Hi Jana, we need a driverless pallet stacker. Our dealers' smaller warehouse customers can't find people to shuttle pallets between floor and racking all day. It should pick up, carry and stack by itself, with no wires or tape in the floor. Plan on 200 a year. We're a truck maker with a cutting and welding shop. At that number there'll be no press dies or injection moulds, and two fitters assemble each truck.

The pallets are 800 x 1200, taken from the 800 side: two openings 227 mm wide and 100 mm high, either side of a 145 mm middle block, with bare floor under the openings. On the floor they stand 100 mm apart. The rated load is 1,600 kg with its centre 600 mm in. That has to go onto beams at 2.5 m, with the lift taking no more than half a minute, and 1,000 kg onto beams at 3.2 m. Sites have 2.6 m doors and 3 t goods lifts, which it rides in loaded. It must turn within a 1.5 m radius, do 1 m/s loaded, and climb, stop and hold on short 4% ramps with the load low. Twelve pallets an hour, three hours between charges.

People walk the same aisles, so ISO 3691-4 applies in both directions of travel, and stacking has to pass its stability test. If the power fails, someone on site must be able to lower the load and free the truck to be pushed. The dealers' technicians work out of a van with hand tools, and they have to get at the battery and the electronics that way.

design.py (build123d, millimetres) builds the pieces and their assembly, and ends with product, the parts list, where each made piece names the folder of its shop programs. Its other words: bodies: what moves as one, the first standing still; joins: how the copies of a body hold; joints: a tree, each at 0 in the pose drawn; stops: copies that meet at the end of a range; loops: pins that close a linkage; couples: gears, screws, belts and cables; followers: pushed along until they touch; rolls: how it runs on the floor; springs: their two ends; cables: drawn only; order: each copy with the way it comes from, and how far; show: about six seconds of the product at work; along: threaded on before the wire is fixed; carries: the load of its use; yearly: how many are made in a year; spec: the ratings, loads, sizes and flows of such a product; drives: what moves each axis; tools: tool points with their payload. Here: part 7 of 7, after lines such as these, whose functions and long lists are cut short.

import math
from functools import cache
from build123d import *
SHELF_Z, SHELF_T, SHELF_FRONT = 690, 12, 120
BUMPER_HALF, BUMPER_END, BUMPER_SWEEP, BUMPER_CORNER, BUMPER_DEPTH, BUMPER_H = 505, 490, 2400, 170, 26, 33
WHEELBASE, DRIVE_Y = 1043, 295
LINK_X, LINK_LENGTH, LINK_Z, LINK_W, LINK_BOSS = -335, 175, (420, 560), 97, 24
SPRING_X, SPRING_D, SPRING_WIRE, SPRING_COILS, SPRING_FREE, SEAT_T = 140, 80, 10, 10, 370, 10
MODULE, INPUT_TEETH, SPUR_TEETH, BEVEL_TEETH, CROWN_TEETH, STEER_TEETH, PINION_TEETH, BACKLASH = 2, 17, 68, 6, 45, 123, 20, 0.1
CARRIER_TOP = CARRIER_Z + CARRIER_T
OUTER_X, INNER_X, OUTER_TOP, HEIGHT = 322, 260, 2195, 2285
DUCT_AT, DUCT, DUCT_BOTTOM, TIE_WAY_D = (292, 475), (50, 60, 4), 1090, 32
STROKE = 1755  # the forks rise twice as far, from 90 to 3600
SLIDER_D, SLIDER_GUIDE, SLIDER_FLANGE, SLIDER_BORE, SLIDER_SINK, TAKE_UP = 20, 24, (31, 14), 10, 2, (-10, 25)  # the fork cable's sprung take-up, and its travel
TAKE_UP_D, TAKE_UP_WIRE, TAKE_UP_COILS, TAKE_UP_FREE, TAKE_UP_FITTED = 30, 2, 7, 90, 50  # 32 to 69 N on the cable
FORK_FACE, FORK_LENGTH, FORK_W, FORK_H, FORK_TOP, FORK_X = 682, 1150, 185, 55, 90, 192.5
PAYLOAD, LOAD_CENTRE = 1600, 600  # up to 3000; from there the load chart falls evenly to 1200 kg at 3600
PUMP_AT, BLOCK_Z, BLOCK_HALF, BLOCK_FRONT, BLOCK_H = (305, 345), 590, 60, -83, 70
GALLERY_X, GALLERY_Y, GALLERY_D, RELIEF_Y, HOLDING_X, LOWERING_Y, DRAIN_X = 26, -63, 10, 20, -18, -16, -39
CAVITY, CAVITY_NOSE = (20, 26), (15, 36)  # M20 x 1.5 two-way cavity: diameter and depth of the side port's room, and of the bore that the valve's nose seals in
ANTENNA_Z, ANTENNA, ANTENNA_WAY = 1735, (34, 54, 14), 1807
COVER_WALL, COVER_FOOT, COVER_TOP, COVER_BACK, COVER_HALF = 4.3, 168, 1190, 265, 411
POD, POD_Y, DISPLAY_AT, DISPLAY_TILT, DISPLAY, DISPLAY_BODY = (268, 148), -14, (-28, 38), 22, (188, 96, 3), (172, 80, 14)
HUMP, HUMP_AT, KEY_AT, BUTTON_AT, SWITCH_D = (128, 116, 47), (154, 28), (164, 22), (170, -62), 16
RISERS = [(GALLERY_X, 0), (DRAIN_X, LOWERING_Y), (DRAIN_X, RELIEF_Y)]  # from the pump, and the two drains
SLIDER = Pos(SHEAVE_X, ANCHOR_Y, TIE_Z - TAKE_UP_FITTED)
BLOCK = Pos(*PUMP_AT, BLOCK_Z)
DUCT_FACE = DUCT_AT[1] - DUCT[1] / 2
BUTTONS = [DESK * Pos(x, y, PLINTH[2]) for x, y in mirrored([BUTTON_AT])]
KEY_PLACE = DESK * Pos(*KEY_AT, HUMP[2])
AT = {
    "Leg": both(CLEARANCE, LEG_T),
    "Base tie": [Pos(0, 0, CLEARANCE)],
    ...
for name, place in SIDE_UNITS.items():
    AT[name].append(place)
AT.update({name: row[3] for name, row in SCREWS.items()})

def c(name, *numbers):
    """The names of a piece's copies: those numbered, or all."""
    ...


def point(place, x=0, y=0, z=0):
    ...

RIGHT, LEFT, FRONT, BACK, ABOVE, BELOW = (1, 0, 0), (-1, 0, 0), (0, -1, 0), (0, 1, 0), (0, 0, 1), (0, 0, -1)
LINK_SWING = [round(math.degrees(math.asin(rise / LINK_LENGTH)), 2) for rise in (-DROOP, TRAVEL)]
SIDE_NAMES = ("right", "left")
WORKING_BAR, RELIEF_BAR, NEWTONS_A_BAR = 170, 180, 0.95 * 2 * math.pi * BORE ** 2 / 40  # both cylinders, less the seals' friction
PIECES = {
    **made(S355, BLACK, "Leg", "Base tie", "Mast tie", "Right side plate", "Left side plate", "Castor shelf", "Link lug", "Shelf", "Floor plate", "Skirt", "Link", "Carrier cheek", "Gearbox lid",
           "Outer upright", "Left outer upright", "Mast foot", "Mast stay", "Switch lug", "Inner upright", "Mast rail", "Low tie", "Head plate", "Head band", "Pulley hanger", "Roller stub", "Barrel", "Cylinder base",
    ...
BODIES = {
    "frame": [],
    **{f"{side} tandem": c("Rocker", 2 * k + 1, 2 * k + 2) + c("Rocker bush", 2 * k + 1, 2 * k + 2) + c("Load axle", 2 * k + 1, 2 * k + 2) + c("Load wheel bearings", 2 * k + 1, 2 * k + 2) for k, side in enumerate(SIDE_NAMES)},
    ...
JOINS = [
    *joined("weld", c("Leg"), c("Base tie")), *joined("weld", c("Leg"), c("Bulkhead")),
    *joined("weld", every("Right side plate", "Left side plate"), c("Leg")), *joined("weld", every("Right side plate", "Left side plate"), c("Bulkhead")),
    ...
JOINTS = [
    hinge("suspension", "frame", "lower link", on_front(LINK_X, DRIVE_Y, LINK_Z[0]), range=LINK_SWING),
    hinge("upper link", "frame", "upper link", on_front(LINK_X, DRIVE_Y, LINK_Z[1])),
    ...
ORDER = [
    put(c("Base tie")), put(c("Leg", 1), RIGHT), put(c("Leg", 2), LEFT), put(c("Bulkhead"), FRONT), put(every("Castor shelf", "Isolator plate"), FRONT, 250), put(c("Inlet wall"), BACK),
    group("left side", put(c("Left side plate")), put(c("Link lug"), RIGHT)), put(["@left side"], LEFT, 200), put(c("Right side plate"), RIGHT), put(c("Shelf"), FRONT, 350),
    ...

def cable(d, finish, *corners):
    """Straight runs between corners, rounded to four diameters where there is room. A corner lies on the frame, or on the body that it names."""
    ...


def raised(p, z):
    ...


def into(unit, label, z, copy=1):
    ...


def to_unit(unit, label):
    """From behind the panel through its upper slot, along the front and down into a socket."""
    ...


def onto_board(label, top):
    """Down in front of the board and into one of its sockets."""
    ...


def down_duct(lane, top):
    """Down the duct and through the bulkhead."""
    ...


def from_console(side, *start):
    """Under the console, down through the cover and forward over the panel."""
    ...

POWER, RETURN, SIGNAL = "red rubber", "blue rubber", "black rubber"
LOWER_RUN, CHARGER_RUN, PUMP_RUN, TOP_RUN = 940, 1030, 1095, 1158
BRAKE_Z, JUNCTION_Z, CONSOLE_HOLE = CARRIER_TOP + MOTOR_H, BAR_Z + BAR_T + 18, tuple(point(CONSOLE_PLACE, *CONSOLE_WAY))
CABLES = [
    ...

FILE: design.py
    cable(4, SIGNAL, point(AT["Antenna"][0], 0, ANTENNA[1] / 2, 8), (DUCT_AT[0], DUCT_FACE - 16, ANTENNA_WAY), (DUCT_AT[0], DUCT_FACE + 22, ANTENNA_WAY), *down_duct(7, ANTENNA_WAY - 60), *to_unit("Computer", "antenna")),
    cable(6, SIGNAL, point(AT["Display"][0], 0, 25, -DISPLAY_BODY[2]), raised(CONSOLE_HOLE, COVER_TOP + 5), raised(CONSOLE_HOLE, TOP_RUN - 6), *into("Computer", "display", TOP_RUN - 6)),
    cable(3, SIGNAL, *from_console(1, point(BUTTONS[0], -SWITCH_D / 2, 0, -10)), *onto_board("start", TOP_RUN)),
    cable(3, SIGNAL, *from_console(-1, point(BUTTONS[1], SWITCH_D / 2, 0, -10)), *into("Safety controller", "reset", TOP_RUN)),
    cable(3, SIGNAL, *from_console(1, point(KEY_PLACE, z=-28), point(KEY_PLACE, z=6 - HUMP[2])), *into("Key relay", "switch", TOP_RUN)),
]

product = {
    "name": "Driverless pallet stacker, 1.6 t",
    "yearly": 200,
    "pieces": PIECES,
    "bodies": BODIES,
    "joins": JOINS,
    "joints": JOINTS,
    "loops": [{"between": ["upper link", "carrier"], "at": [LINK_X + LINK_LENGTH, DRIVE_Y, LINK_Z[1]], "axis": list(FRONT)}],
    "stops": [
        {"joint": "suspension", "at": LINK_SWING[1], "between": c("Spring seat")}, {"joint": "suspension", "at": LINK_SWING[0], "between": ["Drop nut-1", "Shelf-1"]},
        {"joint": "lift", "at": 0, "between": ["Piston-1", "Cylinder base-1"]}, {"joint": "lift", "at": STROKE, "between": ["Piston-1", "Gland-1"]},
        {"joint": "take-up", "at": TAKE_UP[0], "between": ["Slider circlip-1", "Mast tie-1"]}, {"joint": "take-up", "at": TAKE_UP[1], "between": ["Cable slider-1", "Mast tie-1"]},
    ],
    "springs": [{"copy": "Drive spring-1", "from": ["carrier", [SPRING_X, DRIVE_Y, CARRIER_TOP + SEAT_T]], "to": ["frame", [SPRING_X, DRIVE_Y, SHELF_Z - SEAT_T]]},
                {"copy": "Take up spring-1", "from": ["take-up", point(SLIDER)], "to": ["frame", point(SLIDER, z=TAKE_UP_FITTED)]}],

    "followers": [{"joint": "ram", "between": ["Ram plunger-1", "Carrier plate-1"], "toward": -1}],
    "couples": [
        {"follows": "steering motor", "drive": "steering", "ratio": -STEER_TEETH / PINION_TEETH, "between": ["Steering pinion-1", "Steering gear-1"]},
        {"follows": "bevel shaft", "drive": "traction", "ratio": -CROWN_TEETH / BEVEL_TEETH, "between": ["Bevel shaft-1", "Crown wheel-1"]},
        {"follows": "traction motor", "drive": "bevel shaft", "ratio": -SPUR_TEETH / INPUT_TEETH, "between": ["Input pinion-1", "Spur wheel-1"]},
        {"follows": "carriage", "drive": "lift", "ratio": 1, "cable": True},  # by the two leaf chains
    ],
    "drives": [
        {"joint": "traction", "by": ["Traction motor-1", "Traction rotor-1"], "rated": 145, "peak": 430, "speed": 554, "brake": True, "with": "steering"},
        {"joint": "steering", "by": ["Steering motor-1", "Steering shaft-1"], "rated": 230, "peak": 600, "speed": 84},
        {"joint": "lift", "by": ["Barrel-1", "Piston-1"], "rated": round(WORKING_BAR * NEWTONS_A_BAR, -2), "peak": round(RELIEF_BAR * NEWTONS_A_BAR, -2), "speed": 50, "brake": True},
    ],
    "tools": [{"on": "Fork deck-1", "at": [0, FORK_FACE + LOAD_CENTRE, FORK_TOP], "payload_kg": PAYLOAD}],  # the load centre, midway between the forks
    "rolls": {"along": list(FRONT), "driven_by": "traction", "wheels": [["traction", "Drive wheel tread-1"], *[[f"load wheel {n}", f"Load wheel tread-{n}"] for n in range(1, 5)],
                                                                        *[[f"{side} castor wheel", f"Castor wheel-{n}"] for n, side in enumerate(SIDE_NAMES, 1)]]},
    "cables": CABLES,
    "order": ORDER,
    "carries": [{"on": c("Fork deck"), "newtons": round(PAYLOAD * 9.81)}],
    "spec": {"size": [2 * BUMPER_HALF, FORK_FACE + FORK_LENGTH, HEIGHT], "grams": 1090000, "volts": 24,
             "flows": [{"of": "oil", "bar": RELIEF_BAR, "in": point(BLOCK, *start), "out": point(BLOCK, *end, BLOCK_H / 2), "bore": 6}  # pump to check valve; check valve to port; holding valve to lowering valve
                       for start, end in (((*RISERS[0], 5), (GALLERY_X, BLOCK_FRONT + CAVITY_NOSE[1] + 6)), ((GALLERY_X - 14, GALLERY_Y, BLOCK_H / 2), (14 - BLOCK_HALF, GALLERY_Y)),
                                          ((HOLDING_X, BLOCK_FRONT + CAVITY_NOSE[1] + 6, BLOCK_H / 2), (HOLDING_X, LOWERING_Y)))]},
    "show": [
        {"move": {"traction": -400}, "seconds": 1.2}, {"move": {"lift": 60}, "seconds": 0.5}, {"move": {"steering": 90}, "seconds": 0.6}, {"move": {"steering": 0}, "seconds": 0.6},
        {"move": {"traction": 0}, "seconds": 1.2}, {"move": {"lift": 1500}, "seconds": 1.8}, {"move": {"lift": 0}, "seconds": 1.5},
    ],
}
